We build agricultural spraying drones and need a complete lift unit for the end of each arm. It comprises the motor, its speed controller, a folding propeller and the arm tube, delivered ready to plug in. Farm crews fly all day from rough ground. They fold the aircraft into a van between fields and hose it down at night. Most flying is hovering at rated lift, with full lift needed only in short bursts. A crew member must be able to change a damaged motor without exposing the electronics.

The arm joint on our airframe takes a 40 mm tube and is already fixed, as are our battery and signal plugs. A spray nozzle bracket hangs under the unit. Each unit is levelled on its tube when the aircraft is built. This is a mid-priced professional product: cost matters, but a failure in the air costs more.

| Need | Target or limit |
|---|---|
| Volume | 30,000 a year |
| Propeller | 30 x 11 inch, folding, counter-clockwise |
| Lift | 7.5 kg rated, 15 kg (147 N) full |
| Supply at full lift | 46 V, 2,659 W; the battery ranges from 44 to 59 V |
| Mass with tube and leads | 1,450 g at most |
| Height | 110 mm at most |
| Body width across the arm | 100 mm at most |
| Arm tube | 40 mm outside, free end 439 mm from the rotor axis |
| Plugs inside the free tube end | XT90; five ways at 2.54 mm |
| Folding | by hand, 85° or more each way; blades stay where put |
| Blade retention | twice the pull at full speed |
| Roll on the tube | none under 25 N m |
| Electronics | IPX6 |
| Nozzle bracket | two M3 screws, 28 mm apart |
| Status lamp | visible from below |

The designer's answer:

## What 15 kg of lift asks of the shaft

A 762 mm disc has 0.456 m² of area. Lifting 147 N takes an ideal 147^1.5 / √(2 · 1.2 · 0.456) = 1,704 W. With a figure of merit of 0.735, the shaft needs about 2,315 W. I expect a thrust coefficient of 0.077, which puts full lift at 4,132 rpm, so the torque is 2,315 / 432.7 = 5.35 N m. Rated lift needs about half that torque, 2.65 N m.

Each blade weighs about 50 g, centred some 170 mm out. It pulls 0.050 · 0.170 · 432.7² = 1.6 kN. I design for 1.8 kN and a proof load of 3.6 kN.

The arm sees 147 N · 0.439 m = 65 N m at its free end. A 40 x 37 tube has a section modulus of 1,683 mm³, which gives 38 MPa. Woven carbon fibre, good for several hundred MPa, carries that and saves about 80 g over the same tube in aluminium.

## Fitting motor, controller and tube under 110 mm

| Choice | Taken | Alternative | Why it loses |
|---|---|---|---|
| Motor | direct drive, rotor outside | rotor inside the same diameter | At 25 mm gap radius the 18 mm stack grows to 45 mm, and the unit to about 126 mm |
| Tube | enters the base from the side, on its mid-plane | base sits on top of the tube | 44 mm of clamp under 92 mm of unit makes 136 mm |
| Controller | in the base, under the motor | in the airframe | Three leads at 56 A rms lose 41% more than two at 57.8 A, in the same wire |
| Blade pivot | plain pin, with separate screws | screw as pivot | Its tightening would clamp the root with kilonewtons; the hinge wants 170 N |

From the nozzle lugs to the top screw heads the unit is 98.7 mm high. The blades pass about 26 mm above the tube.

## Torque from an 18 mm stack

The stator is 79 mm across, with 36 teeth facing 42 magnets over a 0.46 mm gap. Full torque needs a gap shear of 5.35 / (2π · 0.0397² · 0.018) = 30 kPa.

Each tooth carries six turns of 1.1 mm wire, connected in star with two parallel paths. I estimate 118 rpm per volt, and 43 V of the 46 V used at full lift. Each wire then carries 28 A, or 29 A/mm². That suits bursts only; hover halves the current, to about 15 A/mm², and the winding's temperature after a day of that is still to be calculated.

Air enters under the bell and rises through the slots and the spoked stator seat. Twelve vanes in the rotor cap throw it out at the rim.

Motor torque goes from bell to cap and, through the lid clamped between them, to the hub, so the shaft carries lift and tilting loads but no drive torque. Lift passes through a circlip and shim to the lower 6001 bearing, and from there into a step in the seat. A wave washer preloads the pair with 67 N. The bearing centres are only 15 mm apart, so each 1 N m of tilt adds 67 N to each bearing. That saves height, but the bearings' life under the tilting loads of flight must be worked out before release.

## Holding a blade that must also fold

Each root turns on an 8 mm steel pin held in both hub and top plate. Around the 10 mm bush, the eye keeps (20 − 10) · 8 = 80 mm² of nylon. That is 22.5 MPa at 1.8 kN and 45 MPa at proof load, before stress concentration.

A disc spring presses the washers with 170 N. With two faces at 7 mm mean radius and a friction of 0.2, the hinge holds about 0.5 N m. With the unit on its side, a blade's weight turns it with only 0.050 · 9.81 · 0.13 = 0.06 N m. There is 0.2 mm of play under the root stack, so the top screws never clamp it.

## Keeping water out and heat moving

The controller's room is closed by a cover with a 1.5 mm gasket in a 1.1 mm groove, squeezed 27%. Leads and phase sockets pass through silicone grommets. The motor's screw holes are blind, and a membrane lets the room breathe.

Twelve transistors lose about 3 W each. Their metal tops press a 1 mm pad to 0.75 mm against the deck. The pad's bed and the board's posts are milled in one set-up, so casting tolerance does not change the squeeze.

Ten capacitors are rated for 35 A of ripple against an estimated 32 A at full lift on 59 V, which is a thin margin on an estimate: the ripple has to be measured, and capacitors added if it runs higher.

## Gripping the tube

The socket is bored 40.15 mm and slit on both sides. Four M4 screws at 1 N m give about 1.25 kN each. That presses both halves with 5 kN, so friction holds 2 · 5,000 · 0.2 · 0.02 = 40 N m. Slackened, the clamp lets the unit roll to be levelled.

## Pieces at 30,000 a year

| Pieces | Material | Process | What it asks of the shape |
|---|---|---|---|
| Base, lower cover, rotor cap | aluminium A380 | die cast, then machined | draft, and stock on working faces, 0.4 mm on most |
| Hub, top plate | aluminium 6061-T6 | milled | reach from two sides |
| Stator seat | aluminium 6061-T6 | extruded, turned | one spoked section |
| Bell | mild steel S235 | turned from tube | plain rings |
| Shaft | stainless steel 420 | turned, hardened, ground | bearing and cap seats ground in one setting |
| Pivot pins | stainless steel 420 | headed, hardened, ground | plain cylinder |
| Laminations | electrical steel NO25, 0.25 mm sheet | stamped | flat, keyed |
| Coils | enamelled copper | wound | open slots |
| Rotor cover, bearing cap | aluminium 5052-H32 | stamped | even thickness |
| Blades, magnet spacer, lead clamp | PA6-GF30 | injection moulded | draft; blades moulded round bushes |
| Phase plug | PBT-GF30 | injection moulded | recesses open from below |
| Lens | PC | injection moulded | even walls |
| Blade washers | acetal | injection moulded | flat ring |
| Blade bushes | phosphor bronze | turned | plain sleeve |
| Bearing sleeve | stainless steel 303 | turned | plain sleeve |
| Gasket, grommets | silicone | moulded | flash kept off the gasket's sealing bands |
| Thermal and capacitor pads | filled silicone | die cut | flat sheet |
| Boards | FR4 | etched, reflowed | heavy copper on the power board |

I buy the tube, magnets, bearings, springs, electronic components, connectors and screws.

## Leads, assembly and service

Two 12 AWG leads and a five-core cable run inside the tube. A saddle on the power board takes their pull, and slack lets the plugs come out of the free end.

The controller is built and closed first. The motor then plugs in from above on three 4 mm pins and takes four screws. The balanced rotor follows, then the hub and a matched pair of blades. The tube goes in last.

For a motor change, four M3 screws release the hub with its blades still on. The lid under it lifts off, four more M3 screws free the rotor and four M4 screws the motor, and the controller's cover stays on. If the motor's pins themselves passed through the deck's grommet, they would leave three 3.9 mm holes open until the new motor was in. The power board's phase sockets therefore reach up through that grommet, to 0.5 mm above the deck, and are closed at their lower ends. The grommet's wall is moulded 2.2 mm thick and held at (8.5 − 5.2) / 2 = 1.65 mm between socket and port. That 25% squeeze stays when the motor is off. The pins reach 8 mm down, and the sockets grip 6 mm of that.

## Check against the brief

| Target | Verdict |
|---|---|
| 30,000 a year | the processes suit it, but output per tool isn't shown and cost not costed; both need makers' quotes |
| 30 x 11 inch folding propeller | met in size and turn: 762 mm across, counter-clockwise; pitch at 294 mm radius is 2π · 294 · 5 / 31.6 = 292 mm, or 11.5 inch, so the twist must drop 0.4° or the buyer be asked |
| 7.5 and 15 kg lift | to be tested; only about 3 V in hand at full lift, and 1 V on a 44 V battery; redo the sum for hot copper, and take fewer turns if it falls short |
| 2,659 W at 46 V | to be tested; shaft, cold copper and transistors already take 2,315 + 151 + 36 = 2,502 W, before iron loss; that, the leads and the copper's extra loss when hot must be summed against the 157 W left |
| 1,450 g | met: 1,210 g budgeted; I estimate nearer 1,285 g from the pieces' volumes |
| 110 mm height | met: 98.7 mm |
| 100 mm width | met: 88 mm |
| Tube and plugs | met: 40 mm, 439 mm, both plugs inside the end |
| Fold 85° each way | met: 98° and 96.7° for one blade alone; both fold 90° to the same side together |
| Blades stay put | to be tested: about 0.5 N m against 0.06 |
| Twice the blade pull | to be tested; the nylon eye is the weak spot, and lift also bends the thin neck; first compare both peak stresses with moist nylon's fatigue strength, and thicken the eye or the neck, whichever exceeds it |
| 25 N m roll | to be tested: 40 N m estimated, with screws limited to 1 N m |
| IPX6 electronics | to be tested; the motor itself is open and relies on varnish and sealed bearings |
| Nozzle bracket | met: two M3 threads 28 mm apart |
| Lamp | to be tested in daylight: it shines down through a smoked lens in the cover |
| Motor change without exposing the electronics | met: the cover stays on, and the deck's grommet stays squeezed 25% round three closed sockets |

design.py (build123d, millimetres) builds the pieces and their assembly, and ends with product, the parts list, where each made piece names the folder of its shop programs. Its other words: bodies: what moves as one, the first standing still; joins: how the copies of a body hold; joints: a tree, each at 0 in the pose drawn; holds_by: the pair that keeps a setting, or hand, or load; flexible: thin and springy; stops: copies that meet at the end of a range; cables: drawn only; order: each copy with the way it comes from, and how far; show: about six seconds of the product at work; stands: false if it is held, hung or bolted down; mounted: what a wall, door or bench holds; part_of: the larger machine; in_place: wound, tied or threaded where it sits; carries: the load of its use; yearly: how many are made in a year; spec: the ratings, loads, sizes and flows of such a product; drives: what moves each axis; tools: tool points with their payload. Part 1 of 2:

FILE: design.py
"""Lift unit of a multirotor: a folding 30 x 11 inch propeller on an outer-rotor motor, over a sealed speed controller that clamps to a 40 mm arm tube."""
import functools
import math

from build123d import *


def around(radius, angles):
    return [(radius * math.cos(math.radians(a)), radius * math.sin(math.radians(a))) for a in angles]


# Heights over the floor
TUBE_Z = 25.5
BELL_Z = 38
BELL_H = 25
CAP_Z = BELL_Z + BELL_H
HUB_Z = CAP_Z + 8

# Draft of the die castings, in degrees
DRAFT_OUT, DRAFT_IN, DRAFT_SHORT = 1.5, 3, 5
STOCK = 0.4  # left on cast faces that are machined
CAST_BLEND = 0.8  # in the corners of cored rooms
CLEAR = {2.5: 2.9, 3: 3.4, 4: 4.5, 5: 5.5}  # clearance holes
PITCH = {2.5: 0.45, 3: 0.5, 4: 0.7, 5: 0.8}
SOCKET_HEADS = {3: (5.5, 2.5), 4: (7, 3), 5: (8.5, 4)}  # ISO 4762: head and key
SUNK_D = 6.8  # countersink for ISO 10642 M3

# Arm tube
TUBE_D = 40
SOCKET_D = TUBE_D + 0.15  # takes a 40 mm tube of +-0.1; the clamp closes the play
TUBE_WALL = 1.5
TUBE_STOP_X, TUBE_END_X = -50, -439
PLUG_X = TUBE_END_X + 6  # the leads' plugs lie just inside the tube's end

# Base; its origin lies where the tube's axis meets the rotor's
BASE_R, BASE_HALF, BASE_EDGE = 44, 11, 0.6
NECK_HALF, NECK_BLEND, NECK_END_X = 22.4, 45, -91
SLEEVE_R, SLEEVE_MOUTH_X, SLEEVE_END_X, SLEEVE_BLEND = 22.2, -95, -48.5, 3.5
WINDOW_X, WINDOW_W, WINDOW_L, WINDOW_Z = (-81.5, -62.5), 10, 23.5, 13
RIVET_X, RIVET_D = -72, 3.2
CLAMP_X, CLAMP_Y, LUG_R, LUG_TOP = (-84, -75), 26, 4.2, 5.5
CLAMP_SCREWS = [(x, side * CLAMP_Y) for side in (-1, 1) for x in CLAMP_X]
LUG_CORE_D, LUG_RELIEF_D, LUG_RELIEF_H = 3.2, 4.9, 4
SLIT_W, SLIT_R, SLIT_Y, SLIT_X = 1, 20, 36, -64.8  # the slit runs out on an arc about SLIT_X, SLIT_Y
RELIEF_X, RELIEF_D = -52, 2
SCOOP_HALF, SCOOP_R = 7.8, 8  # the hollow between the neck's upper and lower web
SCOOP = [(-60, 22.8), (-38.5, 22.8), (-26, 37.3)]
ROOM_R, ROOM_FLAT_X, ROOM_BOSS_R = 39.5, -35, 4.4  # the controller's room
DECK_UNDER, DECK_TOP, DISH_R = 4, 6.5, 40.3
THROAT_W, THROAT_H, THROAT_X = 34, 17, -37.1  # cable way in the neck
DRAIN_D, DRAIN_L, DRAIN_AT, DRAIN_ANGLE = 2, 6, (-34.3, 27.7, 6.9), 41  # rain leaves the dish under the motor by the two scoops
PAD_W, PAD_L, PAD_TOP, PILOT_H = 8.4, 11.2, 12.5, 1  # four pads carry the motor
PAD_THREAD, PAD_CORE_D, PAD_CORE_H = 8.1, 2.9, 7.5  # their holes are blind, so that the room stays shut
FIN_X, FIN_Y, FIN_T, FIN_H = (-9, -4.5, 0, 4.5), (12, 36), 1.8, 3  # cooling fins in the dish, over the transistors
SINK_RIM, SINK_RIM_H, SINK_UNDER = 1.3, 0.4, 3.25  # a milled bed under the deck takes the transistors' heat
POST_R, POST_UNDER, POST_TOP = 3.3, 1.8, 10.5  # the board's posts are faced together with the bed, and set the thermal pad's squeeze
REAR_POSTS = [(-29, -17), (-29, 17)]
STACK_POSTS = [(10.5, -31.5), (29, -17), (29, 17), (10.5, 31.5)]
POST_THREAD, COVER_THREAD = 6, 7
POCKET_AT_R, POCKET_D, POCKET_H, BOSS_CORE_D, BOSS_CORE_H = 38, 3.6, 8, 2.5, 4.5

# Grommets and leads
LEAD_D, LEAD_PITCH = 4.4, 7
PORT_W = 8.5
PORT_L = PORT_W + 2 * LEAD_PITCH
GROMMET_H, GROMMET_LIP, BEAD_H, BEAD_PROUD = DECK_TOP - DECK_UNDER, 1.2, 0.9, 0.6
GROMMET_SQUEEZE, GROMMET_HOLE, DECK_GROMMET_HOLE = 0.4, 3.9, 4.9  # the wall between lead and port is squeezed 24%, between phase socket and port 25%
SADDLE_W, SADDLE_T, SADDLE_SPAN, SADDLE_GAP = 6.4, 2, 20.2, 3.9  # the lead clamp presses three leads on the power board
SLACK_H, SLACK_PITCH, SLACK_WAVES = 12, 46, 7  # the leads lie in waves, so that their plugs pull out of the tube
SUPPLY_PORT_Z, PHASE_PORT_X = -2, 31.5

# Power connections
PHASE_PINS = [(PHASE_PORT_X, k * LEAD_PITCH) for k in (-1, 0, 1)]  # the motor plugs into the power board by three 4 mm bullet pins
BULLET_D, BULLET_GRIP, BULLET_L = 4, 0.04, 8
BULLET_COLLAR, BULLET_RECESS_D, BULLET_FORK_H, BULLET_SLOT = (5.4, 0.7), 5.5, 4, (1.2, 1.3)
JACK_D, JACK_L, JACK_PROUD, JACK_FLOOR, JACK_COLLAR, JACK_HOLE = 5.2, 9, 5.2, 0.8, (6, 1), 5.4  # closed below, so that the room stays shut with the motor off
CARRIER_T, CARRIER_H, CARRIER_BOSS_R, CARRIER_ROOF, CARRIER_RECESS_D = 2.6, 5, 3.9, 3, 5.1  # the pins' carrier presses on the lip of its grommet
CARRIER_SCREWS = [(23, -4.5), (23, 4.5)]
TERMINALS = [(-13.5, side * LEAD_PITCH) for side in (1, -1)]  # battery plus and minus
TERMINAL_D, TERMINAL_H, TERMINAL_SPIGOT_D, TERMINAL_HOLE = 7, 4, 5.4, 5.6
TAG_D, TAG_T, TAG_HOLE, TAG_L, BARREL_D, BARREL_BORE, BARREL_L = 7.2, 1, 4.3, 12, 4.8, 3.4, 6.5  # ring lugs for 12 AWG

# Lower cover; its origin lies in the joint face
COVER_R, COVER_FLAT_X, COVER_H, COVER_TAPER = 42.5, -38.5, 7.5, 9
COVER_FLOOR, COVER_RIM = 2, 4.1
COVER_SCREW_R, COVER_FLANGE, RECESS_R, RIB_R = 39.5, 3, 3.3, 5.2
COVER_ANGLES = (45, 131, -131, -45)  # the rear pair stands wider, so that the cover fits one way only
COVER_SCREWS = around(COVER_SCREW_R, COVER_ANGLES)
GASKET_D, GASKET_INSET, GASKET_ROUND = 1.5, 2, 3.4
GROOVE_W, GROOVE_H = 2, 1.1  # milled; the gasket is squeezed 27% and fills it to 80%
BREATHER_AT, BREATHER_HOLE, BREATHER_D, BREATHER_T = (-26, 0), 3, 10, 0.3  # a membrane lets the room breathe as it cools
FOOT_W, FOOT_H = 12, 7  # lugs for a spray nozzle
FOOT_L, FOOT_Y, FOOT_THREAD = 7, 14, 6.5
LENS_X, LENS_HALF, LENS_TOP, LENS_R = 27, 13, -2.5, 42.2
LENS_WALL, LENS_GAP, CEILING_TOP = 1.4, 0.15, -0.5
LAMP_SCREWS = [(31.5, -8.7), (31.5, 8.7)]
LAMP_HOLE, LAMP_PILOT, LAMP_PILOT_H = 2.4, 1.8, 5.9
LENS_BOSS_D, LENS_BOSS_HOLE = 4.3, 4.5  # two bosses locate the lens in the cover
LAMP_WINDOW = (33.5, 7, 10)  # middle, length and width

# Boards
BOARD_T, LAMP_T, BOARD_R, BOARD_HOLE = 1.6, 1.2, 37.5, 3.2
SPACER_H, SPACER_AF, SPACER_STUD = 8, 5, 6
POWER_Z = TUBE_Z + POST_UNDER - BOARD_T
LOGIC_Z = POWER_Z - SPACER_H - BOARD_T
COVER_Z = TUBE_Z - BASE_HALF
LAMP_Z = COVER_Z + CEILING_TOP
POWER_REAR_X, LOGIC_REAR_X, LOGIC_BAY = -33, 5.5, (23, 12.8)
FET_SIZE = (6, 5, 0.7)  # SuperSO8 with a metal top
PHASE_Y, HIGH_X, LOW_X, FET_PAIR = (-16, 0, 16), -7, 7, 3.3
FETS = [(x, y + side * FET_PAIR) for y in PHASE_Y for x in (HIGH_X, LOW_X) for side in (-1, 1)]
HEAT_PAD, SOFT_CORNER, SOFT_PLAY = (22, 44, 1), 3, 0.2  # squeezed to 0.75 on the transistors
CAPACITOR_D, CAPACITOR_H = 10, 14.3
CAPACITORS = [(x, side * y) for side in (-1, 1) for x, ys in ((-12.9, (16.5, 27.55)), (-0.7, (8.5, 19.55, 30.6))) for y in ys]
CUSHION, CUSHION_AT, CUSHION_BED = (20, 28, 3.5), (-6.5, 19), 0.4  # two pads, squeezed to 2.8, steady the capacitors and lead their heat to the cover
HEADER_AT, HEADER_ROW, HEADER_PITCH, HEADER_PIN = (14.5, 25), 10, 1.27, 0.4
HEADER_SIZE = (HEADER_ROW * HEADER_PITCH + 0.2, 3.2)
HEADER_H, HEADER_SOCKET_H, HEADER_REACH = 2.5, 4.4, 3  # the pins reach so far into the socket
SIGNAL_AT, LAMP_OUT_AT, LAMP_IN_AT = (9.5, 0), (17.5, -12), (32.5, 0)
GH_SIZE, SH_SIZE, SOCKET_WALL = (4.9, 9.5, 4.2), (5, 6, 2.9), 0.5  # JST GH, five ways, and SH, four ways
PLUG_PROUD, RIBBON_T = 1.5, 0.8

# Stator
SLOTS, POLES = 36, 42
STATOR_R, STATOR_BORE_R, YOKE_R = 39.5, 27, 29.5
TOOTH_W, SHOE_W, SHOE_T = 2.5, 4.2, 1  # the slots open 2.5 wide
SHEET, SHEETS = 0.25, 72
STACK_H, STACK_Z = SHEET * SHEETS, BELL_Z + 3
KEY_W, KEY_H = 2, 0.7
WIRE_D, TURNS, TURN_PITCH, COIL_START_R = 1.1, 6, 1.2, 31  # star, two parallel paths: 118 rpm a volt; 5.35 N m at 4132 rpm takes 56 A rms and 43 V
COAT_T, COAT_IN_R = 0.2, 28.8  # epoxy on the slots' walls and the stack's ends
COIL_HALF, COIL_H = TOOTH_W / 2 + COAT_T + WIRE_D / 2, STACK_H + 2 * COAT_T
TAIL_L, LINK_R, LINK_PITCH = 2.8, 31, 2.2  # the coils' tails reach down to three phase links and the star link
LINK_Z = STACK_Z - COAT_T - TAIL_L - WIRE_D / 2

# Stator seat and bearings
SEAT_Z = TUBE_Z + PAD_TOP
SEAT_H, SEAT_FOOT_R, SEAT_RING_R, SEAT_TUBE_R, SPOKE_W = 23, 28.5, 24.8, 16.5, 2.4
SEAT_SHOULDER = STACK_Z - SEAT_Z
SEAT_RING_H = SEAT_SHOULDER + STACK_H
PILOT_R, SEAT_PILOT_H = 26.5, PILOT_H + 0.2
SEAT_PILOT, SEAT_STACK = PILOT_R - 0.03, STATOR_BORE_R - 0.03  # with their play in the base's pilot and in the stator
SEAT_SCREW_R, SEAT_BOSS_R, SEAT_GRIP, SEAT_RECESS_D = 22.4, 3.5, 19, 7.3  # the motor's screws go in from above, once the rotor is off
SEAT_SCREWS = around(SEAT_SCREW_R, range(45, 360, 90))
BEARING_BORE, BEARING_D, BEARING_W, BEARING_RING_D = 12, 28, 8, 17.1  # 6001, sealed, clearance C3
JOURNAL_D = BEARING_BORE + 0.005  # k5
LOWER_BORE_D, UPPER_BORE_D = BEARING_D + 0.02, BEARING_D + 0.01  # H7; the lower ring is bonded and lies between step and cap, the upper one slides on the wave spring
SEAT_STEP_D, UPPER_BEARING_Z = 25, SEAT_Z + SEAT_H - BEARING_W
SLEEVE_D, SLEEVE_BORE, SLEEVE_L = 15, 12.1, SEAT_H - 2 * BEARING_W  # between the inner rings; the press stops on it
LID_T, LID_R, LID_BORE, LID_EAR_R, LID_SCREW_R, LID_THREAD = 1.2, 16, 23, 3.3, 17.3, 7
LID_SCREWS = around(LID_SCREW_R, (70, 180, -70))
WAVE_H, SHIM_T, CLIP_T, CLIP_GROOVE_D, CLIP_GROOVE_W = 2, 0.5, 1, 11.5, 1.1  # groove to DIN 471
CLIP_Z = SEAT_Z - SHIM_T - CLIP_T  # circlip and shim pass the lift to the lower bearing
SHAFT_Z = SEAT_Z + SEAT_H
SHAFT_GROOVE_Z = CLIP_Z - SHAFT_Z

# Rotor
BELL_R = 43.5
BELL_BORE_R, BELL_SEAT_H, BELL_LIP_R, BELL_LIP_H = 41.7, 3, 41, 0.8  # the magnet spacer stops on the lip
MAGNET_W, MAGNET_T, GLUE = 4.9, 1.7, 0.04
MAGNET_OUT_R = BELL_BORE_R - GLUE
MAGNET_IN_R = MAGNET_OUT_R - MAGNET_T
COMB_R, COMB_H, COMB_TOOTH_H = BELL_BORE_R - 0.1, STACK_Z - BELL_Z - BELL_LIP_H, 6
COMB_PLAY, COMB_DRAFT, COMB_LEAD = 0.15, 0.5, (0.15, 0.8)  # each tooth ends in a lead-in
CAP_R, CAP_FLAT_R, CAP_DROP, LID_SHEET = 42, 34, 1.2, 1
CAP_H, CAP_SEAT_R = HUB_Z - CAP_Z - LID_SHEET, CAP_R - GLUE / 2
VENT_W, VENT_PITCH, VENTS, VENT_FIRST, VENT_ROOT_R = 1.1, 2.1, 3, 0.5, 40.3
VENT_TOP = VENT_FIRST + (VENTS - 1) * VENT_PITCH
VANES, VANE_IN_R, VANE_OUT_R, AIRWAY_HALF, VANE_FILLET = 12, 20, 41, (4.3, 6.7), 1.5  # the vanes widen into the posts between the vents
CAP_UNDER, VANE_UNDER, CAP_RING_R = 1.5, -0.5, 38.8
TRIM_R, TRIM_L, TRIM_W, TRIM_FLOOR, PUTTY_H = 35, 7, 3.2, 2.5, 2  # a pocket in each vane takes balancing putty
SHOULDER_D, SHOULDER_H, FLANGE_D, FLANGE_T, FLANGE_PLAY = 15, 1, 26, 3.5, 0.6  # the cap is screwed flat on the shaft's flange
FLANGE_TOP = SHOULDER_H + FLANGE_T
CAP_FLANGE_Z = SHAFT_Z + FLANGE_TOP - CAP_Z
ROTOR_SCREWS = around(9.5, range(0, 360, 90))
SHAFT_L, SPIGOT_D, SPIGOT_H, SPIGOT_PLAY = 26, 10, 9, 0.02  # the spigot centres cap and hub
COVER_HOLE_D = SPIGOT_D + 0.2

# Propeller hub
HUB_L, HUB_W, HUB_FLOOR, HUB_ARM = 101, 24, 4.5, 7.9
PIVOT_X, PILLAR_IN_X, PILLAR_OUT_X, PILLAR_CORNER = 39, 19, 28, 2
BRIDGE_HALF, BRIDGE_H, BRIDGE_WALL, BAY_X, HUB_FILLET = 7.7, 11.5, 1.4, 22.5, 3.2
HUB_SCREWS = [(x, y) for x in (-10.5, 10.5) for y in (-12, 12)]
EAR_R = 4.3
SCALLOP_AT, SCALLOP_R, SCALLOP_H = (32.8, 13.5), 4.5, 1  # beside each pillar
TOP_SCREW_X = 23.5
TOP_THREAD = 12
PLATE_W, PLATE_T, PLATE_NECK_X, RIB_L, RIB_W, RIB_H = 22, 3.5, 22, 91, 12.5, 5.5
SPOT_D, SPOT_H, EDGE = 9.5, 0.5, 0.3
PIN_D, PIN_PLAY, PIN_L, PIN_IN_HUB, PIN_IN_PLATE = 8, 0.04, 19, 5.8, 3.8
BUSH_D = 10
ROOT_R, ROOT_T, WASHER_T = 10, 8, 0.8
GATE_W, GATE_H = 6, 5  # a flat on the back of the root takes the mould's gate
DISC_D, DISC_BORE, DISC_T, DISC_H = 18, 9.2, 0.45, 0.8  # a disc spring under the root, 0.25 down, presses with 170 N and holds the hinge with 0.5 N m
ROOT_PLAY = 0.2  # under the root, so that the screws never clamp it
DISC_SEAT_D, DISC_SEAT_H = DISC_D + 0.3, DISC_H - ROOT_PLAY
PILLAR_H = HUB_ARM + ROOT_T + ROOT_PLAY + 2 * WASHER_T
BLADE_Z = HUB_Z + HUB_ARM + ROOT_PLAY + WASHER_T + ROOT_T / 2
FOLD = [-98, 96.7]  # where the blade's neck meets the pillar

# Blade, from its pivot: station, leading edge y and z, trailing edge y and z, thickness, camber, taper toward the trailing edge
# A camber of 8% gives 15 kg of lift at 4132 rpm
# The neck is a little thinner than the root and arched, so that it moulds without voids
BLADE = [
    (2, 8.5, 0, -8.5, 0, 5.2, 0.1, 0),
    (7, 9, 0.2, -8.8, -0.9, 5.2, 0.3, 0),
    (13, 10.2, 1.1, -9.9, -2.6, 5.1, 0.9, 0.1),
    (21, 14.4, 2.6, -15.5, -5.1, 4.8, 1.5, 0.3),
    (30, 16.8, 4.1, -21.5, -7.4, 4.5, 2.2, 0.4),
    (46, 18.7, 5.9, -28.2, -10.6, 4.4, 3.2, 0.5),
    (66, 19.5, 6.8, -31, -12.4, 4.4, 3.9, 0.5),
    (100, 19.5, 5.9, -28.8, -10, 4.2, 4, 0.5),
    (135, 19.2, 4.7, -25.5, -7.3, 3.9, 3.7, 0.5),
    (195, 18.2, 3.2, -19.8, -4.4, 3.4, 3.1, 0.5),
    (255, 16.8, 2.1, -14.8, -2.9, 2.8, 2.5, 0.5),
    (290, 15.7, 1.5, -12.2, -2.3, 2.4, 2.1, 0.5),
    (310, 13.8, 1.1, -10.7, -1.9, 2.2, 1.7, 0.5),
    (326, 10.5, 0.8, -9.4, -1.5, 1.9, 1.2, 0.4),
    (337, 7.4, 0.5, -8.2, -1, 1.7, 0.7, 0.4),
    (342, 5.6, 0.3, -4.5, -0.6, 1.4, 0.4, 0.3),
]
BLADE_SECTIONS, NECK_FULLNESS = 30, 0.5

UP = (Align.CENTER, Align.CENTER, Align.MIN)
DOWN = (Align.CENTER, Align.CENTER, Align.MAX)


def level(z):
    return Plane.XY.offset(z)


def corners(sketch, *places):
    """The sketch's vertices that lie nearest to these places."""
    return [sketch.vertices().sort_by_distance((x, y, 0))[0] for x, y in places]


def d_outline(radius, flat_x, notch_r=0, blend=2):
    """A disc with a flat toward the tube, and notches round the four cover screws."""
    with BuildSketch() as outline:
        Circle(radius)
        with Locations((flat_x, 0)):
            Rectangle(radius, 2 * radius, align=(Align.MAX, Align.CENTER), mode=Mode.SUBTRACT)
        if notch_r:
            with Locations(*COVER_SCREWS):
                Circle(notch_r, mode=Mode.SUBTRACT)
        fillet([v for v in outline.vertices() if abs(v.Y) > 1], blend)
    return outline.sketch


def drafted(outline, start, end, angle, blend=0):
    """The outline, from height start to height end, narrowing by the draft angle on its way; blend rounds the far end."""
    way = (0, 0, math.copysign(1, end - start))
    with BuildPart() as part:
        for face in outline.faces():
            with BuildPart() as prism:
                extrude(face.moved(Pos(Z=start)), abs(end - start), way)
                draft([side for side in prism.faces() if side.bounding_box().size.Z > 0.01], Plane((0, 0, start), z_dir=way), angle)
                if blend:
                    fillet(prism.edges().group_by(Axis.Z)[-1 if end > start else 0], blend)
    return part.part


def ring(outer_d, inner_d, height):
    with BuildPart() as part:
        Cylinder(outer_d / 2, height, align=UP)
        Cylinder(inner_d / 2, height, align=UP, mode=Mode.SUBTRACT)
    return part.part


def turned(*profile):
    """A solid about z, from its half section as (radius, z)."""
    with BuildPart() as part:
        with BuildSketch(Plane.XZ):
            Polygon(*profile, align=None)
        revolve(axis=Axis.Z)
    return part.part


# ---------------------------------------------------------------- base


def base_outline(lugs):
    with BuildSketch() as outline:
        Circle(BASE_R)
        Rectangle(-NECK_END_X, 2 * NECK_HALF, align=(Align.MAX, Align.CENTER))
        meet = -math.sqrt(BASE_R**2 - NECK_HALF**2)
        fillet(corners(outline, (meet, NECK_HALF), (meet, -NECK_HALF)), NECK_BLEND)
        if lugs:
            with Locations(*[(x, 0) for x in CLAMP_X]):
                SlotCenterToCenter(2 * CLAMP_Y, 2 * LUG_R, rotation=90)
            with Locations((sum(CLAMP_X) / 2, 0)):
                Rectangle(CLAMP_X[1] - CLAMP_X[0], 2 * CLAMP_Y + 1)
            fillet(corners(outline, *[(CLAMP_X[1] + LUG_R, side * NECK_HALF) for side in (-1, 1)]), 3)
            fillet(corners(outline, *[(CLAMP_X[0] - LUG_R, side * NECK_HALF) for side in (-1, 1)]), 2)
    return outline.sketch


def port(plane, depth):
    """The opening for a grommet; it narrows away from the plane."""
    with BuildSketch() as outline:
        SlotOverall(PORT_L, PORT_W)
    return drafted(outline.sketch, 0, depth, DRAFT_SHORT).moved(plane.location)


SUPPLY_PORT = Plane((THROAT_X, 0, SUPPLY_PORT_Z), x_dir=(0, 1, 0), z_dir=(1, 0, 0))
PHASE_PORT = Plane((PHASE_PORT_X, 0, DECK_TOP), x_dir=(0, 1, 0), z_dir=(0, 0, -1))
DRAINS = [Plane((DRAIN_AT[0], side * DRAIN_AT[1], DRAIN_AT[2]), z_dir=Vector(1, 0, 0).rotate(Axis.Z, -side * DRAIN_ANGLE)) for side in (-1, 1)]


@functools.cache
def base_core():
    """What the side core leaves open: the tube's socket, the throat and the supply port."""
    mouth, stop = SLEEVE_MOUTH_X - STOCK, TUBE_STOP_X - STOCK
    wide = TUBE_D / 2 - 0.3
    with BuildPart() as core:
        with Locations(Plane.YZ.offset(mouth)):
            Cone(wide, wide - (stop - mouth) * math.tan(math.radians(DRAFT_OUT)), stop - mouth, align=UP)
        with BuildSketch() as throat:
            RectangleRounded(THROAT_W, THROAT_H, 4)
        with Locations(Plane.YZ):
            add(drafted(throat.sketch, stop, THROAT_X, DRAFT_IN))
        add(port(SUPPLY_PORT, ROOM_FLAT_X - THROAT_X + 1))
    return core.part


def scoop(side):
    """What a side core leaves open between the neck's upper and lower web."""
    far = BASE_R + 30
    with BuildPart() as core:
        with BuildSketch() as outline:
            with BuildLine():
                Polyline(*[(x, side * y) for x, y in SCOOP], (SCOOP[-1][0] + 3, side * far), (SCOOP[0][0] - 4, side * far), close=True)
            make_face()
            fillet(corners(outline, (SCOOP[1][0], side * SCOOP[1][1])), SCOOP_R)
        extrude(amount=2 * SCOOP_HALF, both=True)
        with BuildSketch(Plane.YZ):
            near, rise = SCOOP[0][1] - 1, (far - SCOOP[0][1]) * math.tan(math.radians(DRAFT_OUT))
            Polygon((side * near, -SCOOP_HALF), (side * far, -SCOOP_HALF - rise), (side * far, SCOOP_HALF + rise), (side * near, SCOOP_HALF), align=None)
        extrude(amount=2 * BASE_R, both=True, mode=Mode.INTERSECT)
    return core.part


def sleeve_blends():
    """They round the sleeve's end wall into the neck, above and below."""
    wall = SLEEVE_END_X + (SLEEVE_R - BASE_HALF) * math.tan(math.radians(DRAFT_IN))
    with BuildPart() as blends:
        with BuildSketch(Plane.XZ):
            with Locations((TUBE_STOP_X, 0)):
                Rectangle(wall + SLEEVE_BLEND - TUBE_STOP_X - 0.5, 2 * (BASE_HALF + SLEEVE_BLEND), align=(Align.MIN, Align.CENTER))
            with Locations(*[(wall + SLEEVE_BLEND - 0.5, side * (BASE_HALF + SLEEVE_BLEND - 0.02)) for side in (-1, 1)]):
                Circle(SLEEVE_BLEND, mode=Mode.SUBTRACT)
        extrude(amount=SLEEVE_R, both=True)
        Cylinder(SLEEVE_R - 0.1, -2 * SLEEVE_MOUTH_X, rotation=(0, 90, 0), mode=Mode.INTERSECT)
    return blends.part


def pad_outline(size, play=0):
    """A soft pad, or with play its bed."""
    with BuildSketch() as outline:
        RectangleRounded(size[0] + 2 * play, size[1] + 2 * play, SOFT_CORNER + play)
    return outline.sketch


@functools.cache
def base_casting():
    with BuildPart() as base:
        add(drafted(base_outline(False), 0, BASE_HALF, DRAFT_OUT))
        chamfer(base.edges().group_by(Axis.Z)[-1], BASE_EDGE)
        add(drafted(base_outline(True), 0, LUG_TOP, DRAFT_OUT))
        add(drafted(base_outline(True), 0, -BASE_HALF, DRAFT_OUT))
        with BuildSketch(Plane.XY):  # clamp sleeve
            lean = SLEEVE_R * math.tan(math.radians(DRAFT_IN))
            Polygon((SLEEVE_MOUTH_X - STOCK, 0), (SLEEVE_END_X + lean, 0), (SLEEVE_END_X, SLEEVE_R), (SLEEVE_MOUTH_X - STOCK, SLEEVE_R), align=None)
        revolve(axis=Axis.X)
        add(sleeve_blends())
        land = -BASE_HALF - STOCK
        add(drafted(d_outline(COVER_R + STOCK, COVER_FLAT_X - STOCK), -BASE_HALF, land, DRAFT_SHORT))
        add(drafted(d_outline(ROOM_R, ROOM_FLAT_X, ROOM_BOSS_R), land, DECK_UNDER, 2.5, CAST_BLEND), mode=Mode.SUBTRACT)  # the controller's room
        add(drafted(d_outline(DISH_R, ROOM_FLAT_X), BASE_HALF, DECK_TOP, DRAFT_SHORT, CAST_BLEND), mode=Mode.SUBTRACT)  # cooling air comes in by this dish
        with BuildSketch() as pads:
            with PolarLocations(SEAT_SCREW_R + (PAD_L - PAD_W) / 2, 4, 45):
                SlotOverall(PAD_L, PAD_W)
        add(drafted(pads.sketch, DECK_TOP, PAD_TOP + PILOT_H, DRAFT_IN))
        with Locations(*[(x, y, PAD_TOP + PILOT_H) for x, y in SEAT_SCREWS]):
            Cone(PAD_CORE_D / 2 - PAD_CORE_H * math.tan(math.radians(DRAFT_IN)), PAD_CORE_D / 2, PAD_CORE_H, align=DOWN, mode=Mode.SUBTRACT)
        with BuildSketch() as fins:
            with Locations(*[(x, side * sum(FIN_Y) / 2) for x in FIN_X for side in (-1, 1)]):
                SlotOverall(FIN_Y[1] - FIN_Y[0], FIN_T, rotation=90)
        add(drafted(fins.sketch, DECK_TOP, DECK_TOP + FIN_H, DRAFT_SHORT))
        with BuildSketch() as posts:
            with Locations(*REAR_POSTS, *STACK_POSTS):
                Circle(POST_R)
        add(drafted(posts.sketch, DECK_TOP, POST_TOP, DRAFT_SHORT))
        add(drafted(posts.sketch, DECK_UNDER, POST_UNDER - STOCK, DRAFT_SHORT))
        add(drafted(pad_outline(HEAT_PAD, SINK_RIM), DECK_UNDER, SINK_UNDER - SINK_RIM_H - STOCK, DRAFT_SHORT))  # land for the thermal pad
        with Locations(*[(x, y, DECK_UNDER) for x, y in SEAT_SCREWS]):  # floors of the motor's blind holes
            Cone(POST_R - 0.6, POST_R, DECK_UNDER - SINK_UNDER, align=DOWN)
        add(port(PHASE_PORT, DECK_TOP - DECK_UNDER), mode=Mode.SUBTRACT)
        with BuildSketch() as windows:
            with Locations(*[(x, 0) for x in WINDOW_X]):
                SlotOverall(WINDOW_L, WINDOW_W, rotation=90)
        for side in (-1, 1):
            add(drafted(windows.sketch, side * (SLEEVE_R + 1), side * WINDOW_Z, DRAFT_SHORT), mode=Mode.SUBTRACT)
        with Locations(*CLAMP_SCREWS):  # cored leads for the clamp's holes
            Cone(LUG_CORE_D / 2, LUG_CORE_D / 2 + 0.35, LUG_TOP, align=UP, mode=Mode.SUBTRACT)
            with Locations((0, 0, -BASE_HALF)):
                Cone(LUG_RELIEF_D / 2, LUG_RELIEF_D / 2 - 0.3, LUG_RELIEF_H, align=UP, mode=Mode.SUBTRACT)
            Cone(LUG_CORE_D / 2 - 0.35, LUG_CORE_D / 2, BASE_HALF - LUG_RELIEF_H, align=UP, rotation=(180, 0, 0), mode=Mode.SUBTRACT)
        with Locations(*[(x, y, land) for x, y in COVER_SCREWS]):  # the cover's bosses are cored from both ends
            Cone(BOSS_CORE_D / 2, BOSS_CORE_D / 2 - 0.25, BOSS_CORE_H, align=UP, mode=Mode.SUBTRACT)
        with Locations(*around(POCKET_AT_R, COVER_ANGLES)):
            with Locations((0, 0, DECK_TOP - POCKET_H)):
                Cone(POCKET_D / 2 - POCKET_H * math.tan(math.radians(DRAFT_IN)), POCKET_D / 2, POCKET_H + CAST_BLEND, align=UP, mode=Mode.SUBTRACT)
        add([base_core(), scoop(-1), scoop(1)], mode=Mode.SUBTRACT)
    return base.part


def make_base():
    with BuildPart() as base:
        add(base_casting())
        with Locations((0, 0, -BASE_HALF)):  # land for the cover
            Cylinder(BASE_R, 1, align=DOWN, mode=Mode.SUBTRACT)
        with Locations((0, 0, PAD_TOP)):  # seat and pilot for the motor
            Cylinder(PILOT_R, 2 * PILOT_H, align=UP, mode=Mode.SUBTRACT)
        with BuildSketch(level(SINK_UNDER - SINK_RIM_H)):  # rim and bed for the thermal pad
            add(pad_outline(HEAT_PAD, SINK_RIM))
        extrude(amount=-STOCK, mode=Mode.SUBTRACT)
        with BuildSketch(level(SINK_UNDER)):
            add(pad_outline(HEAT_PAD, SOFT_PLAY))
        extrude(amount=-SINK_RIM_H, mode=Mode.SUBTRACT)
        with BuildSketch(Plane.XY):  # socket for a 40 mm tube, with its face and lead-in
            bore = SOCKET_D / 2
            Polygon((TUBE_STOP_X, 0), (TUBE_STOP_X, bore), (SLEEVE_MOUTH_X + 0.5, bore), (SLEEVE_MOUTH_X, bore + 0.5), (SLEEVE_MOUTH_X, SLEEVE_R + 1),
                    (SLEEVE_MOUTH_X - 1, SLEEVE_R + 1), (SLEEVE_MOUTH_X - 1, 0), align=None)
        revolve(axis=Axis.X, mode=Mode.SUBTRACT)
        for side in (-1, 1):
            with BuildSketch():
                with Locations((SLIT_X - 2 * SLIT_R, side * SLIT_Y)):
                    SlotCenterToCenter(4 * SLIT_R, 2 * SLIT_R)
            extrude(amount=SLIT_W / 2, both=True, mode=Mode.SUBTRACT)
        with Locations((RELIEF_X, 0, 0)):
            Cylinder(RELIEF_D / 2, 2 * BASE_R, rotation=(90, 0, 0), mode=Mode.SUBTRACT)
        with Locations((RIVET_X, 0, 0)):
            Cylinder(RIVET_D / 2, 2 * SLEEVE_R, align=UP, mode=Mode.SUBTRACT)
        with Locations(*CLAMP_SCREWS):
            Cylinder(CLEAR[4] / 2, BASE_HALF, align=UP, mode=Mode.SUBTRACT)
            Cylinder(4 / 2, BASE_HALF, align=DOWN, mode=Mode.SUBTRACT)
        with Locations(*[(x, y, -BASE_HALF) for x, y in COVER_SCREWS]):
            Cylinder(3 / 2, COVER_THREAD, align=UP, mode=Mode.SUBTRACT)
        with Locations(*[(x, y, POST_UNDER) for x, y in REAR_POSTS + STACK_POSTS]):  # seats and threads for the power board
            Cylinder(POST_R, STOCK, align=DOWN, mode=Mode.SUBTRACT)
            Cylinder(3 / 2, POST_THREAD, align=UP, mode=Mode.SUBTRACT)
        with Locations(*[(x, y, PAD_TOP) for x, y in SEAT_SCREWS]):
            Cylinder(4 / 2, PAD_THREAD, align=DOWN, mode=Mode.SUBTRACT)
        with Locations(*DRAINS):
            Cylinder(DRAIN_D / 2, 2 * DRAIN_L, mode=Mode.SUBTRACT)
    return base.part


def gasket_line(grow=0):
    """The gasket's path, which passes inside the four screws."""
    return d_outline(COVER_R - GASKET_INSET + grow, COVER_FLAT_X + GASKET_INSET - grow, GASKET_ROUND - grow, 2.5 + grow)


def lens_outline(radius, grow=0):
    with BuildSketch() as outline:
        Circle(radius)
        with Locations((LENS_X - grow, 0)):
            Rectangle(radius, 2 * (LENS_HALF + grow), align=(Align.MIN, Align.CENTER), mode=Mode.INTERSECT)
        fillet(outline.vertices().group_by(Axis.X)[0], 2.5 + grow)
    return outline.sketch


@functools.cache
def cover_casting():
    with BuildPart() as cover:
        grow = STOCK * math.tan(math.radians(COVER_TAPER))
        add(drafted(d_outline(COVER_R + grow, COVER_FLAT_X - grow, blend=4), STOCK, -COVER_H, COVER_TAPER))
        chamfer(cover.edges().group_by(Axis.Z)[0], BASE_EDGE)
        with BuildSketch() as ribs:  # one on each side of each screw
            with Locations(*COVER_SCREWS):
                Circle(RIB_R)
            Circle(COVER_R + 0.3, mode=Mode.INTERSECT)
        add(drafted(ribs.sketch, STOCK, 0.8 - COVER_H, DRAFT_IN))
        with BuildPart(mode=Mode.SUBTRACT):
            add(drafted(d_outline(COVER_R - COVER_RIM, COVER_FLAT_X + COVER_RIM, RIB_R + 0.2), STOCK, COVER_FLOOR - COVER_H, DRAFT_SHORT, CAST_BLEND))
            add(drafted(lens_outline(BASE_R + 2, 2.5), -COVER_H, CEILING_TOP, DRAFT_SHORT), mode=Mode.SUBTRACT)  # housing of the lamp
        add(drafted(lens_outline(BASE_R + 2, LENS_GAP + COVER_H * math.tan(math.radians(DRAFT_IN))), LENS_TOP - COVER_H, LENS_TOP, DRAFT_IN), mode=Mode.SUBTRACT)
        with BuildSketch() as window:
            with Locations((LAMP_WINDOW[0], 0)):
                RectangleRounded(*LAMP_WINDOW[1:], 1.5)
        add(drafted(window.sketch, CEILING_TOP, LENS_TOP, DRAFT_SHORT), mode=Mode.SUBTRACT)
        with BuildSketch() as recesses:  # for the screws' heads
            with Locations(*[Rot(Z=angle) * Pos(X=COVER_SCREW_R + RECESS_R) for angle in COVER_ANGLES]):
                SlotCenterToCenter(2 * RECESS_R, 2 * RECESS_R)
        add(drafted(recesses.sketch, -COVER_H, -COVER_FLANGE, DRAFT_IN), mode=Mode.SUBTRACT)
        with Locations(*[(CUSHION_AT[0], side * CUSHION_AT[1]) for side in (-1, 1)]):  # beds for the capacitors' pads
            add(drafted(pad_outline(CUSHION, SOFT_PLAY), COVER_FLOOR - COVER_H, COVER_FLOOR - COVER_H - CUSHION_BED, DRAFT_SHORT), mode=Mode.SUBTRACT)
        with BuildSketch() as feet:
            with Locations((0, -FOOT_Y), (0, FOOT_Y)):
                RectangleRounded(FOOT_W, FOOT_L, 1.5)
        add(drafted(feet.sketch, -COVER_H, -COVER_H - FOOT_H, 2))
    return cover.part


def make_lower_cover():
    with BuildPart() as cover:
        add(cover_casting())
        Cylinder(BASE_R, 2 * STOCK, align=UP, mode=Mode.SUBTRACT)  # joint face
        with BuildSketch():  # gasket groove
            add(gasket_line(GROOVE_W / 2))
            add(gasket_line(-GROOVE_W / 2), mode=Mode.SUBTRACT)
        extrude(amount=-GROOVE_H, mode=Mode.SUBTRACT)
        with Locations(BREATHER_AT):
            Hole(BREATHER_HOLE / 2)
        with Locations(*COVER_SCREWS):
            Cylinder(CLEAR[3] / 2, COVER_H, align=DOWN, mode=Mode.SUBTRACT)
        with Locations(*LAMP_SCREWS):
            Cylinder(LENS_BOSS_HOLE / 2, COVER_H, align=DOWN, mode=Mode.SUBTRACT)
        with Locations(*[(0, side * FOOT_Y, -COVER_H - FOOT_H) for side in (-1, 1)]):
            Cylinder(3 / 2, FOOT_THREAD, align=UP, mode=Mode.SUBTRACT)
    return cover.part


def make_gasket():
    path = gasket_line().wire()
    with BuildPart() as gasket:
        with BuildSketch(Plane(path @ 0, z_dir=path % 0)):
            Circle(GASKET_D / 2)
        sweep(path=path)
    return gasket.part


def make_breather():
    with BuildPart() as breather:
        Cylinder(BREATHER_D / 2, BREATHER_T, align=UP)
    return breather.part


def make_lens():
    """A smoked tray; its rim lies at z = 0."""
    height = COVER_H + LENS_TOP
    with BuildPart() as lens:
        add(drafted(lens_outline(LENS_R), 0, -height, 1))
        with BuildSketch() as hollow:
            add(lens_outline(LENS_R - LENS_WALL, -LENS_WALL))
            with Locations(*[(x, math.copysign(LENS_HALF, y)) for x, y in LAMP_SCREWS]):  # screw bosses, tied to the side walls
                SlotCenterToCenter(2 * (LENS_HALF - LAMP_SCREWS[1][1]), LENS_BOSS_D + 0.2, rotation=90, mode=Mode.SUBTRACT)
            fillet([v for v in hollow.vertices() if abs(abs(v.Y) - LENS_HALF + LENS_WALL) < 0.01 and v.X > LAMP_SCREWS[0][0]], 0.5)
        add(drafted(hollow.sketch, 0, LENS_WALL - height, 1, 0.35), mode=Mode.SUBTRACT)
        with Locations(*[(x, y, CEILING_TOP - LENS_TOP) for x, y in LAMP_SCREWS]):
            Cone(LENS_BOSS_D / 2, LENS_BOSS_D / 2 - 0.05, CEILING_TOP - LENS_TOP, align=DOWN)
            Cylinder(LAMP_PILOT / 2, LAMP_PILOT_H, align=DOWN, mode=Mode.SUBTRACT)
    return lens.part


def port_grommet(hole):
    """Seals three leads or phase sockets; the wall sits between the lip, under z = 0, and the bead."""
    with BuildPart() as grommet:
        with BuildSketch():
            SlotOverall(PORT_L + 2 * GROMMET_SQUEEZE, PORT_W + 2 * GROMMET_SQUEEZE)
        extrude(amount=GROMMET_H, taper=DRAFT_SHORT)
        with BuildSketch():
            SlotOverall(PORT_L + 2 * GROMMET_LIP, PORT_W + 2 * GROMMET_LIP)
        extrude(amount=-GROMMET_LIP)
        with BuildSketch(level(GROMMET_H)):
            SlotOverall(PORT_L + 2 * BEAD_PROUD, PORT_W + 2 * BEAD_PROUD)
        extrude(amount=BEAD_H, taper=45)
        with GridLocations(LEAD_PITCH, 0, 3, 1):
            Hole(hole / 2)
    return grommet.part


def make_grommet():
    return port_grommet(GROMMET_HOLE)


def make_deck_grommet():
    return port_grommet(DECK_GROMMET_HOLE)


def saddle_arch():
    """The leads' way under the lead clamp."""
    with BuildPart() as arch:
        with BuildSketch(Plane.YZ):
            Trapezoid(SADDLE_SPAN, SADDLE_GAP, 90 - DRAFT_SHORT, align=(Align.CENTER, Align.MIN))
        extrude(amount=SADDLE_W, both=True)
        fillet(arch.edges().filter_by(Axis.X).group_by(Axis.Z)[-1], 1)
    return arch.part


def make_lead_clamp():
    """A saddle that takes the pull on the leads off their lugs and plug; its ears lie on z = 0."""
    span = REAR_POSTS[1][1] - REAR_POSTS[0][1]
    with BuildPart() as clamp:
        with BuildSketch() as ears:
            SlotCenterToCenter(span, SADDLE_W, rotation=90)
        add(drafted(ears.sketch, 0, SADDLE_T, 1))
        with BuildSketch() as bridge:
            Rectangle(SADDLE_W, SADDLE_SPAN + 2 * SADDLE_T)
        add(drafted(bridge.sketch, 0, SADDLE_GAP + SADDLE_T, 1))
        fillet(clamp.edges().filter_by(Axis.X).group_by(Axis.Z)[-1], 2.5)
        add(saddle_arch(), mode=Mode.SUBTRACT)
        with GridLocations(0, span, 1, 2):
            Hole(CLEAR[3] / 2)
    return clamp.part


def make_tube():
    return ring(TUBE_D, TUBE_D - 2 * TUBE_WALL, TUBE_STOP_X - TUBE_END_X)


# ---------------------------------------------------------------- controller


def power_outline():
    return d_outline(BOARD_R, POWER_REAR_X, ROOM_BOSS_R + 1.4, 1)


def logic_outline():
    with BuildSketch() as outline:
        add(power_outline())
        with Locations((LOGIC_REAR_X, 0)):
            Rectangle(2 * BOARD_R, 3 * BOARD_R, align=(Align.MAX, Align.CENTER), mode=Mode.SUBTRACT)
        with Locations((LOGIC_BAY[0], 0)):  # bay for the lamp and the phase sockets
            RectangleRounded(BOARD_R, 2 * LOGIC_BAY[1], 2, align=(Align.MIN, Align.CENTER), mode=Mode.SUBTRACT)
    return outline.sketch


def lamp_outline():
    with BuildSketch() as outline:
        Circle(BOARD_R)
        with Locations((LENS_X, 0)):
            Rectangle(BOARD_R, 2 * (LENS_HALF - 1), align=(Align.MIN, Align.CENTER), mode=Mode.INTERSECT)
    return outline.sketch


def board(outline, thickness, places, hole):
    with BuildPart() as part:
        extrude(outline, thickness)
        with Locations(*places):
            Hole(hole / 2)
    return part.part


def make_power_board():
    with BuildPart() as part:
        add(board(power_outline(), BOARD_T, REAR_POSTS + STACK_POSTS, BOARD_HOLE))
        with Locations(*PHASE_PINS):
            Hole(JACK_HOLE / 2)
        with Locations(*TERMINALS):
            Hole(TERMINAL_HOLE / 2)
    return part.part


def make_logic_board():
    return board(logic_outline(), BOARD_T, STACK_POSTS, BOARD_HOLE)


def make_lamp_board():
    return board(lamp_outline(), LAMP_T, LAMP_SCREWS, LAMP_HOLE)


def soft_pad(size):
    with BuildPart() as pad:
        extrude(pad_outline(size), size[2])
    return pad.part


def make_thermal_pad():
    return soft_pad(HEAT_PAD)


def make_capacitor_pad():
    return soft_pad(CUSHION)


def make_phase_socket():
    """For a 4 mm bullet pin; its collar lies under the board, at z = 0. It reaches up through the deck's grommet, and its lower end is closed."""
    bore, outer, collar, top = BULLET_D / 2, JACK_D / 2, JACK_COLLAR[0] / 2, BOARD_T + JACK_PROUD
    foot = top - JACK_L
    return turned((0, foot), (outer, foot), (outer, -JACK_COLLAR[1]), (collar, -JACK_COLLAR[1]), (collar, 0), (outer, 0), (outer, top - 0.4), (outer - 0.2, top),
                  (bore + 0.2, top), (bore, top - 0.4), (bore, foot + JACK_FLOOR), (0, foot + JACK_FLOOR))


def make_terminal():
    """A tapped bush; it hangs under the board, from z = 0."""
    with BuildPart() as terminal:
        Cylinder(TERMINAL_D / 2, TERMINAL_H, align=DOWN)
        Cylinder(TERMINAL_SPIGOT_D / 2, BOARD_T - 0.2, align=UP)
        Hole(4 / 2)
    return terminal.part


def make_ring_lug():
    """Its screw bears on z = 0, and its barrel points to -x."""
    with BuildPart() as lug:
        with BuildSketch():
            Circle(TAG_D / 2)
            Rectangle(TAG_L - BARREL_L + 1, BARREL_D - 1, align=(Align.MAX, Align.CENTER))
            Circle(TAG_HOLE / 2, mode=Mode.SUBTRACT)
        extrude(amount=TAG_T)
        with Locations(Plane.YZ.offset(-TAG_L) * Pos(Y=BARREL_D / 2 - 0.05)):
            Cylinder(BARREL_D / 2, BARREL_L, align=UP)
            Cylinder(BARREL_BORE / 2, BARREL_L - 1.2, align=UP, mode=Mode.SUBTRACT)
    return lug.part


def make_transistor():
    with BuildPart() as transistor:
        Box(*FET_SIZE, align=UP)
    return transistor.part


def make_capacitor():
    with BuildPart() as capacitor:
        Cylinder(CAPACITOR_D / 2, CAPACITOR_H, align=DOWN)
        fillet(capacitor.edges().sort_by(Axis.Z)[0], 0.6)
        Box(CAPACITOR_D + 0.3, CAPACITOR_D + 0.3, 1.5, align=DOWN)
    return capacitor.part


def make_header():
    with BuildPart() as header:
        Box(*HEADER_SIZE, HEADER_H, align=DOWN)
        with GridLocations(HEADER_PITCH, HEADER_PITCH, HEADER_ROW, 2):
            Box(HEADER_PIN, HEADER_PIN, SPACER_H - HEADER_SOCKET_H + HEADER_REACH, align=DOWN)
    return header.part


def make_header_socket():
    with BuildPart() as strip:
        Box(*HEADER_SIZE, HEADER_SOCKET_H, align=UP)
        with Locations((0, 0, HEADER_SOCKET_H)):
            with GridLocations(HEADER_PITCH, HEADER_PITCH, HEADER_ROW, 2):
                Box(HEADER_PIN, HEADER_PIN, HEADER_REACH + 0.6, align=DOWN, mode=Mode.SUBTRACT)
    return strip.part


def socket_mouth(size, play):
    """The plug's section, with its key rib; it runs from the mouth along x."""
    length, width, height = size
    with BuildSketch(Plane.YZ.offset(-length / 2)) as section:
        with Locations((0, height / 2)):
            Rectangle(width - 4 * SOCKET_WALL - play, height - 3 * SOCKET_WALL - play)
        with Locations((0, height / 2 + SOCKET_WALL / 2)):
            Rectangle(width - 3 * SOCKET_WALL - play, SOCKET_WALL - play)
    return section.sketch


def socket(size):
    with BuildPart() as part:
        Box(*size, align=UP)
        extrude(socket_mouth(size, 0), size[0] - 2 * SOCKET_WALL, mode=Mode.SUBTRACT)
    return part.part


def board_plug(size):
    """Its nose grips the socket."""
    with BuildPart() as part:
        extrude(socket_mouth(size, -0.04), size[0] - 2 * SOCKET_WALL)
        with Locations((-size[0] / 2, 0, size[2] / 2)):
            Box(PLUG_PROUD, size[1] - SOCKET_WALL, size[2] - 2 * SOCKET_WALL, align=(Align.MAX, Align.CENTER, Align.CENTER))
    return part.part


def make_signal_socket():
    return socket(GH_SIZE)


def make_signal_board_plug():
    return board_plug(GH_SIZE)


def make_lamp_socket():
    return socket(SH_SIZE)


def make_lamp_plug():
    return board_plug(SH_SIZE)


def make_spacer():
    with BuildPart() as spacer:
        with BuildSketch():
            RegularPolygon(SPACER_AF / 2, 6, major_radius=False)
        extrude(amount=-SPACER_H)
        Cylinder(3 / 2, SPACER_STUD, align=UP)
        with Locations((0, 0, -SPACER_H)):
            Cylinder(3 / 2, SPACER_STUD, align=UP, mode=Mode.SUBTRACT)
    return spacer.part


def make_supply_plug():
    """XT90, keyed by two bevelled corners; its mouth lies at x = 0."""
    with BuildPart() as plug:
        with BuildSketch(Plane.YZ) as section:
            Rectangle(21, 10)
            chamfer(section.vertices().group_by(Axis.X)[-1], 3)
        extrude(amount=30)
        with Locations(Plane.YZ):
            with GridLocations(11, 0, 2, 1):
                Cylinder(2.25, 12, align=UP, mode=Mode.SUBTRACT)
    return plug.part


def make_signal_plug():
    """Five ways at 2.54 mm, with a key rib; its mouth lies at x = 0."""
    with BuildPart() as plug:
        with BuildSketch(Plane.YZ):
            Rectangle(14, 5)
            with Locations((4, 3)):
                Rectangle(1.5, 1)
        extrude(amount=16)
        with Locations(Plane.YZ):
            with GridLocations(2.54, 0, 5, 1):
                Box(1, 1, 7, align=UP, mode=Mode.SUBTRACT)
    return plug.part


# ---------------------------------------------------------------- stator


def seat_section(outer_r, bore_r):
    """The spoked profile that the seat is cut from."""
    with BuildSketch() as windows:
        Circle(SEAT_RING_R)
        Circle(SEAT_TUBE_R, mode=Mode.SUBTRACT)
        with PolarLocations(SEAT_TUBE_R, 4, 45):
            Rectangle(2 * SEAT_TUBE_R, SPOKE_W, mode=Mode.SUBTRACT)
        with Locations(*SEAT_SCREWS):
            Circle(SEAT_BOSS_R, mode=Mode.SUBTRACT)
        with Locations(*LID_SCREWS, *CARRIER_SCREWS):
            Circle(2.5, mode=Mode.SUBTRACT)
    with BuildSketch() as section:
        Circle(outer_r)
        Circle(bore_r, mode=Mode.SUBTRACT)
        for window in windows.faces():
            if window.area > 20:
                add(Face(window.outer_wire().offset_2d(-1).offset_2d(1)), mode=Mode.SUBTRACT)
        with Locations((0, STATOR_BORE_R - KEY_H - 0.2)):  # keyway for the laminations
            Rectangle(KEY_W + 0.2, 4, align=(Align.CENTER, Align.MIN), mode=Mode.SUBTRACT)
    return section.sketch

def make_stator_seat():
    lower, upper = BEARING_W, SEAT_H - BEARING_W - WAVE_H  # seats for two 6001 bearings
    fixed, free = LOWER_BORE_D / 2, UPPER_BORE_D / 2
    with BuildPart() as seat:
        extrude(seat_section(SEAT_FOOT_R + 1, SEAT_STEP_D / 2 - 1), SEAT_H)
        add(turned((fixed + 0.5, 0), (SEAT_PILOT - 0.3, 0), (SEAT_PILOT, 0.3), (SEAT_PILOT, SEAT_PILOT_H), (SEAT_FOOT_R, SEAT_PILOT_H), (SEAT_FOOT_R, SEAT_SHOULDER),
                   (SEAT_STACK, SEAT_SHOULDER), (SEAT_STACK, SEAT_RING_H), (SEAT_STACK - 0.4, SEAT_RING_H + 0.5), (SEAT_TUBE_R - 0.3, SEAT_RING_H + 0.5),
                   (SEAT_TUBE_R - 0.3, SEAT_H), (free + 0.5, SEAT_H), (free, SEAT_H - 0.5), (free, upper), (SEAT_STEP_D / 2, upper), (SEAT_STEP_D / 2, lower),
                   (fixed, lower), (fixed, 0.5)), mode=Mode.INTERSECT)
        with Locations(*[(x, y, SEAT_H) for x, y in SEAT_SCREWS]):
            CounterBoreHole(CLEAR[4] / 2, SEAT_RECESS_D / 2, SEAT_H - SEAT_GRIP)
        with Locations(*LID_SCREWS, *CARRIER_SCREWS):
            Cylinder(2.5 / 2, LID_THREAD, align=UP, mode=Mode.SUBTRACT)
    return seat.part


def make_phase_plug():
    """The carrier of the three pins; z = 0 is its underside. Its two bosses are screwed under the stator seat, so it goes in one way only."""
    with BuildPart() as plug:
        with BuildSketch() as plate:
            with Locations((PHASE_PORT_X, 0)):
                SlotOverall(PORT_L + 1, PORT_W + 1, rotation=90)
            with Locations((CARRIER_SCREWS[1][0] - CARRIER_BOSS_R - 0.3, 0)):
                RectangleRounded(PHASE_PORT_X - CARRIER_SCREWS[1][0] + CARRIER_BOSS_R, 2 * (CARRIER_SCREWS[1][1] + CARRIER_BOSS_R + 0.3), 3, align=(Align.MIN, Align.CENTER))
        add(drafted(plate.sketch, 0, CARRIER_T, 1))
        with Locations(*CARRIER_SCREWS):
            Cone(CARRIER_BOSS_R, CARRIER_BOSS_R - 0.1, CARRIER_H, align=UP)
            Cylinder(CARRIER_RECESS_D / 2, CARRIER_H - CARRIER_ROOF, align=UP, mode=Mode.SUBTRACT)
            Hole(CLEAR[2.5] / 2)
        with Locations(*PHASE_PINS):
            Cylinder(BULLET_RECESS_D / 2, BULLET_COLLAR[1], align=UP, mode=Mode.SUBTRACT)
            Hole((LEAD_D - BULLET_GRIP) / 2)
    return plug.part


def make_phase_pin():
    """A 4 mm bullet pin; its collar stands on z = 0. The winding's ends are soldered in its fork, and coated with the coils."""
    nose, shank, (collar_d, collar_h) = (BULLET_D + BULLET_GRIP) / 2, LEAD_D / 2, BULLET_COLLAR
    with BuildPart() as pin:
        add(turned((0, -BULLET_L), (nose - 0.8, -BULLET_L), (nose, 1 - BULLET_L), (nose, 0), (collar_d / 2, 0),
                   (collar_d / 2, collar_h), (shank, collar_h), (shank, BULLET_FORK_H - 0.3), (shank - 0.3, BULLET_FORK_H), (0, BULLET_FORK_H)))
        with Locations((0, 0, BULLET_FORK_H)):
            Box(collar_d, *BULLET_SLOT, align=DOWN, mode=Mode.SUBTRACT)
    return pin.part


def lamination_outline():
    with BuildSketch() as outline:
        Circle(YOKE_R)
        with PolarLocations(STATOR_R - SHOE_T + 0.3, SLOTS):
            Rectangle(STATOR_R - YOKE_R, TOOTH_W, align=(Align.MAX, Align.CENTER))
        with PolarLocations(STATOR_R - SHOE_T, SLOTS):
            Rectangle(2 * SHOE_T, SHOE_W, align=(Align.MIN, Align.CENTER))
        Circle(STATOR_R, mode=Mode.INTERSECT)
        Circle(STATOR_BORE_R, mode=Mode.SUBTRACT)
        with Locations((0, STATOR_BORE_R - KEY_H)):
            Rectangle(KEY_W, 2 * KEY_H, align=(Align.CENTER, Align.MIN))
    return outline.sketch


def make_lamination():
    with BuildPart() as lamination:
        extrude(lamination_outline(), SHEET)
    return lamination.part


def make_slot_coat():
    """It lies on the bonded stack, which stands on z = 0, and leaves the bore and the shoes' faces bare."""
    with BuildPart() as coat:
        with BuildSketch(level(-COAT_T)):
            Circle(YOKE_R + COAT_T)
            with PolarLocations(STATOR_R - SHOE_T, SLOTS):
                Rectangle(STATOR_R - YOKE_R - SHOE_T + 0.5, TOOTH_W + 2 * COAT_T, align=(Align.MAX, Align.CENTER))
                Rectangle(COAT_T, SHOE_W, align=(Align.MAX, Align.CENTER))
            Circle(COAT_IN_R, mode=Mode.SUBTRACT)
        extrude(amount=COIL_H)
        extrude(lamination_outline(), STACK_H, mode=Mode.SUBTRACT)
    return coat.part


def coil_legs():
    """Where the wire passes up and down the flanks of a tooth that points along x."""
    return [(COIL_START_R + k * TURN_PITCH / 2, COIL_HALF * (-1) ** k) for k in range(2 * TURNS)]


def make_coil():
    """One layer of wire round one tooth."""
    legs, half = coil_legs(), COIL_H / 2
    with BuildPart() as coil:
        with BuildLine() as wire:
            for k, (x, y) in enumerate(legs):
                way = (-1) ** k
                Line((x, y, -way * half - TAIL_L * (k == 0)), (x, y, way * half - TAIL_L * (k == len(legs) - 1)))
                if k + 1 < len(legs):
                    TangentArc((x, y, way * half), (*legs[k + 1], way * half), tangent=(0, 0, way))
        with BuildSketch(level(-half - TAIL_L)):
            with Locations(legs[0]):
                Circle(WIRE_D / 2)
        sweep(path=wire.wire())
    return coil.part


def bearing_cap_outline():
    with BuildSketch() as outline:
        Circle(LID_R)
        with Locations(*LID_SCREWS):
            Circle(LID_EAR_R)
        fillet([v for v in outline.vertices() if abs(math.hypot(v.X, v.Y) - LID_R) < 0.01], 1.5)
    return outline.sketch


def make_bearing_cap():
    """It bears on the lower bearing's outer ring, and leaves the circlip free."""
    with BuildPart() as cap:
        add(board(bearing_cap_outline(), LID_T, LID_SCREWS, CLEAR[2.5]))
        Hole(LID_BORE / 2)
    return cap.part


def make_bearing_sleeve():
    return ring(SLEEVE_D, SLEEVE_BORE, SLEEVE_L)


def make_inner_ring():
    with BuildPart() as inner:
        add(ring(BEARING_RING_D, BEARING_BORE, BEARING_W))
        chamfer(inner.edges().filter_by(GeomType.CIRCLE).group_by(SortBy.RADIUS)[0], 0.3)
    return inner.part


def make_outer_ring():
    with BuildPart() as outer:
        add(ring(BEARING_D, BEARING_RING_D + 0.2, BEARING_W))
        chamfer(outer.edges().filter_by(GeomType.CIRCLE).group_by(SortBy.RADIUS)[-1], 0.3)
    return outer.part


def make_wave_washer():
    return ring(BEARING_D - 0.2, 23, WAVE_H)


def make_shim():
    return ring(18, 12.1, SHIM_T)


def make_circlip():
    with BuildPart() as clip:
        with BuildSketch():
            with Locations((-0.3, 0)):
                Circle(7.5)
            with Locations((7.3, -2), (7.3, 2)):
                Circle(1.6)
                Circle(0.8, mode=Mode.SUBTRACT)
            Circle(CLIP_GROOVE_D / 2, mode=Mode.SUBTRACT)
            Rectangle(20, 1.2, align=(Align.MIN, Align.CENTER), mode=Mode.SUBTRACT)
        extrude(amount=CLIP_T)
    return clip.part


# ---------------------------------------------------------------- rotor


def make_shaft():
    """z = 0 is the shoulder that bears on the upper bearing; the flange carries the rotor cap."""
    journal, flange, spigot = JOURNAL_D / 2, FLANGE_D / 2, (SPIGOT_D - SPIGOT_PLAY) / 2
    low, high, top = SHAFT_GROOVE_Z, SHAFT_GROOVE_Z + CLIP_GROOVE_W, FLANGE_TOP + SPIGOT_H
    with BuildPart() as shaft:
        add(turned((0, -SHAFT_L), (journal - 0.4, -SHAFT_L), (journal, 0.4 - SHAFT_L), (journal, low), (CLIP_GROOVE_D / 2, low), (CLIP_GROOVE_D / 2, high),
                   (journal, high), (journal, 0), (SHOULDER_D / 2, 0), (SHOULDER_D / 2, SHOULDER_H), (flange, SHOULDER_H), (flange, FLANGE_TOP - EDGE),
                   (flange - EDGE, FLANGE_TOP), (spigot, FLANGE_TOP), (spigot, top - 0.8), (spigot - 0.8, top), (0, top)))
        with Locations(*ROTOR_SCREWS):
            Hole(3 / 2)
    return shaft.part
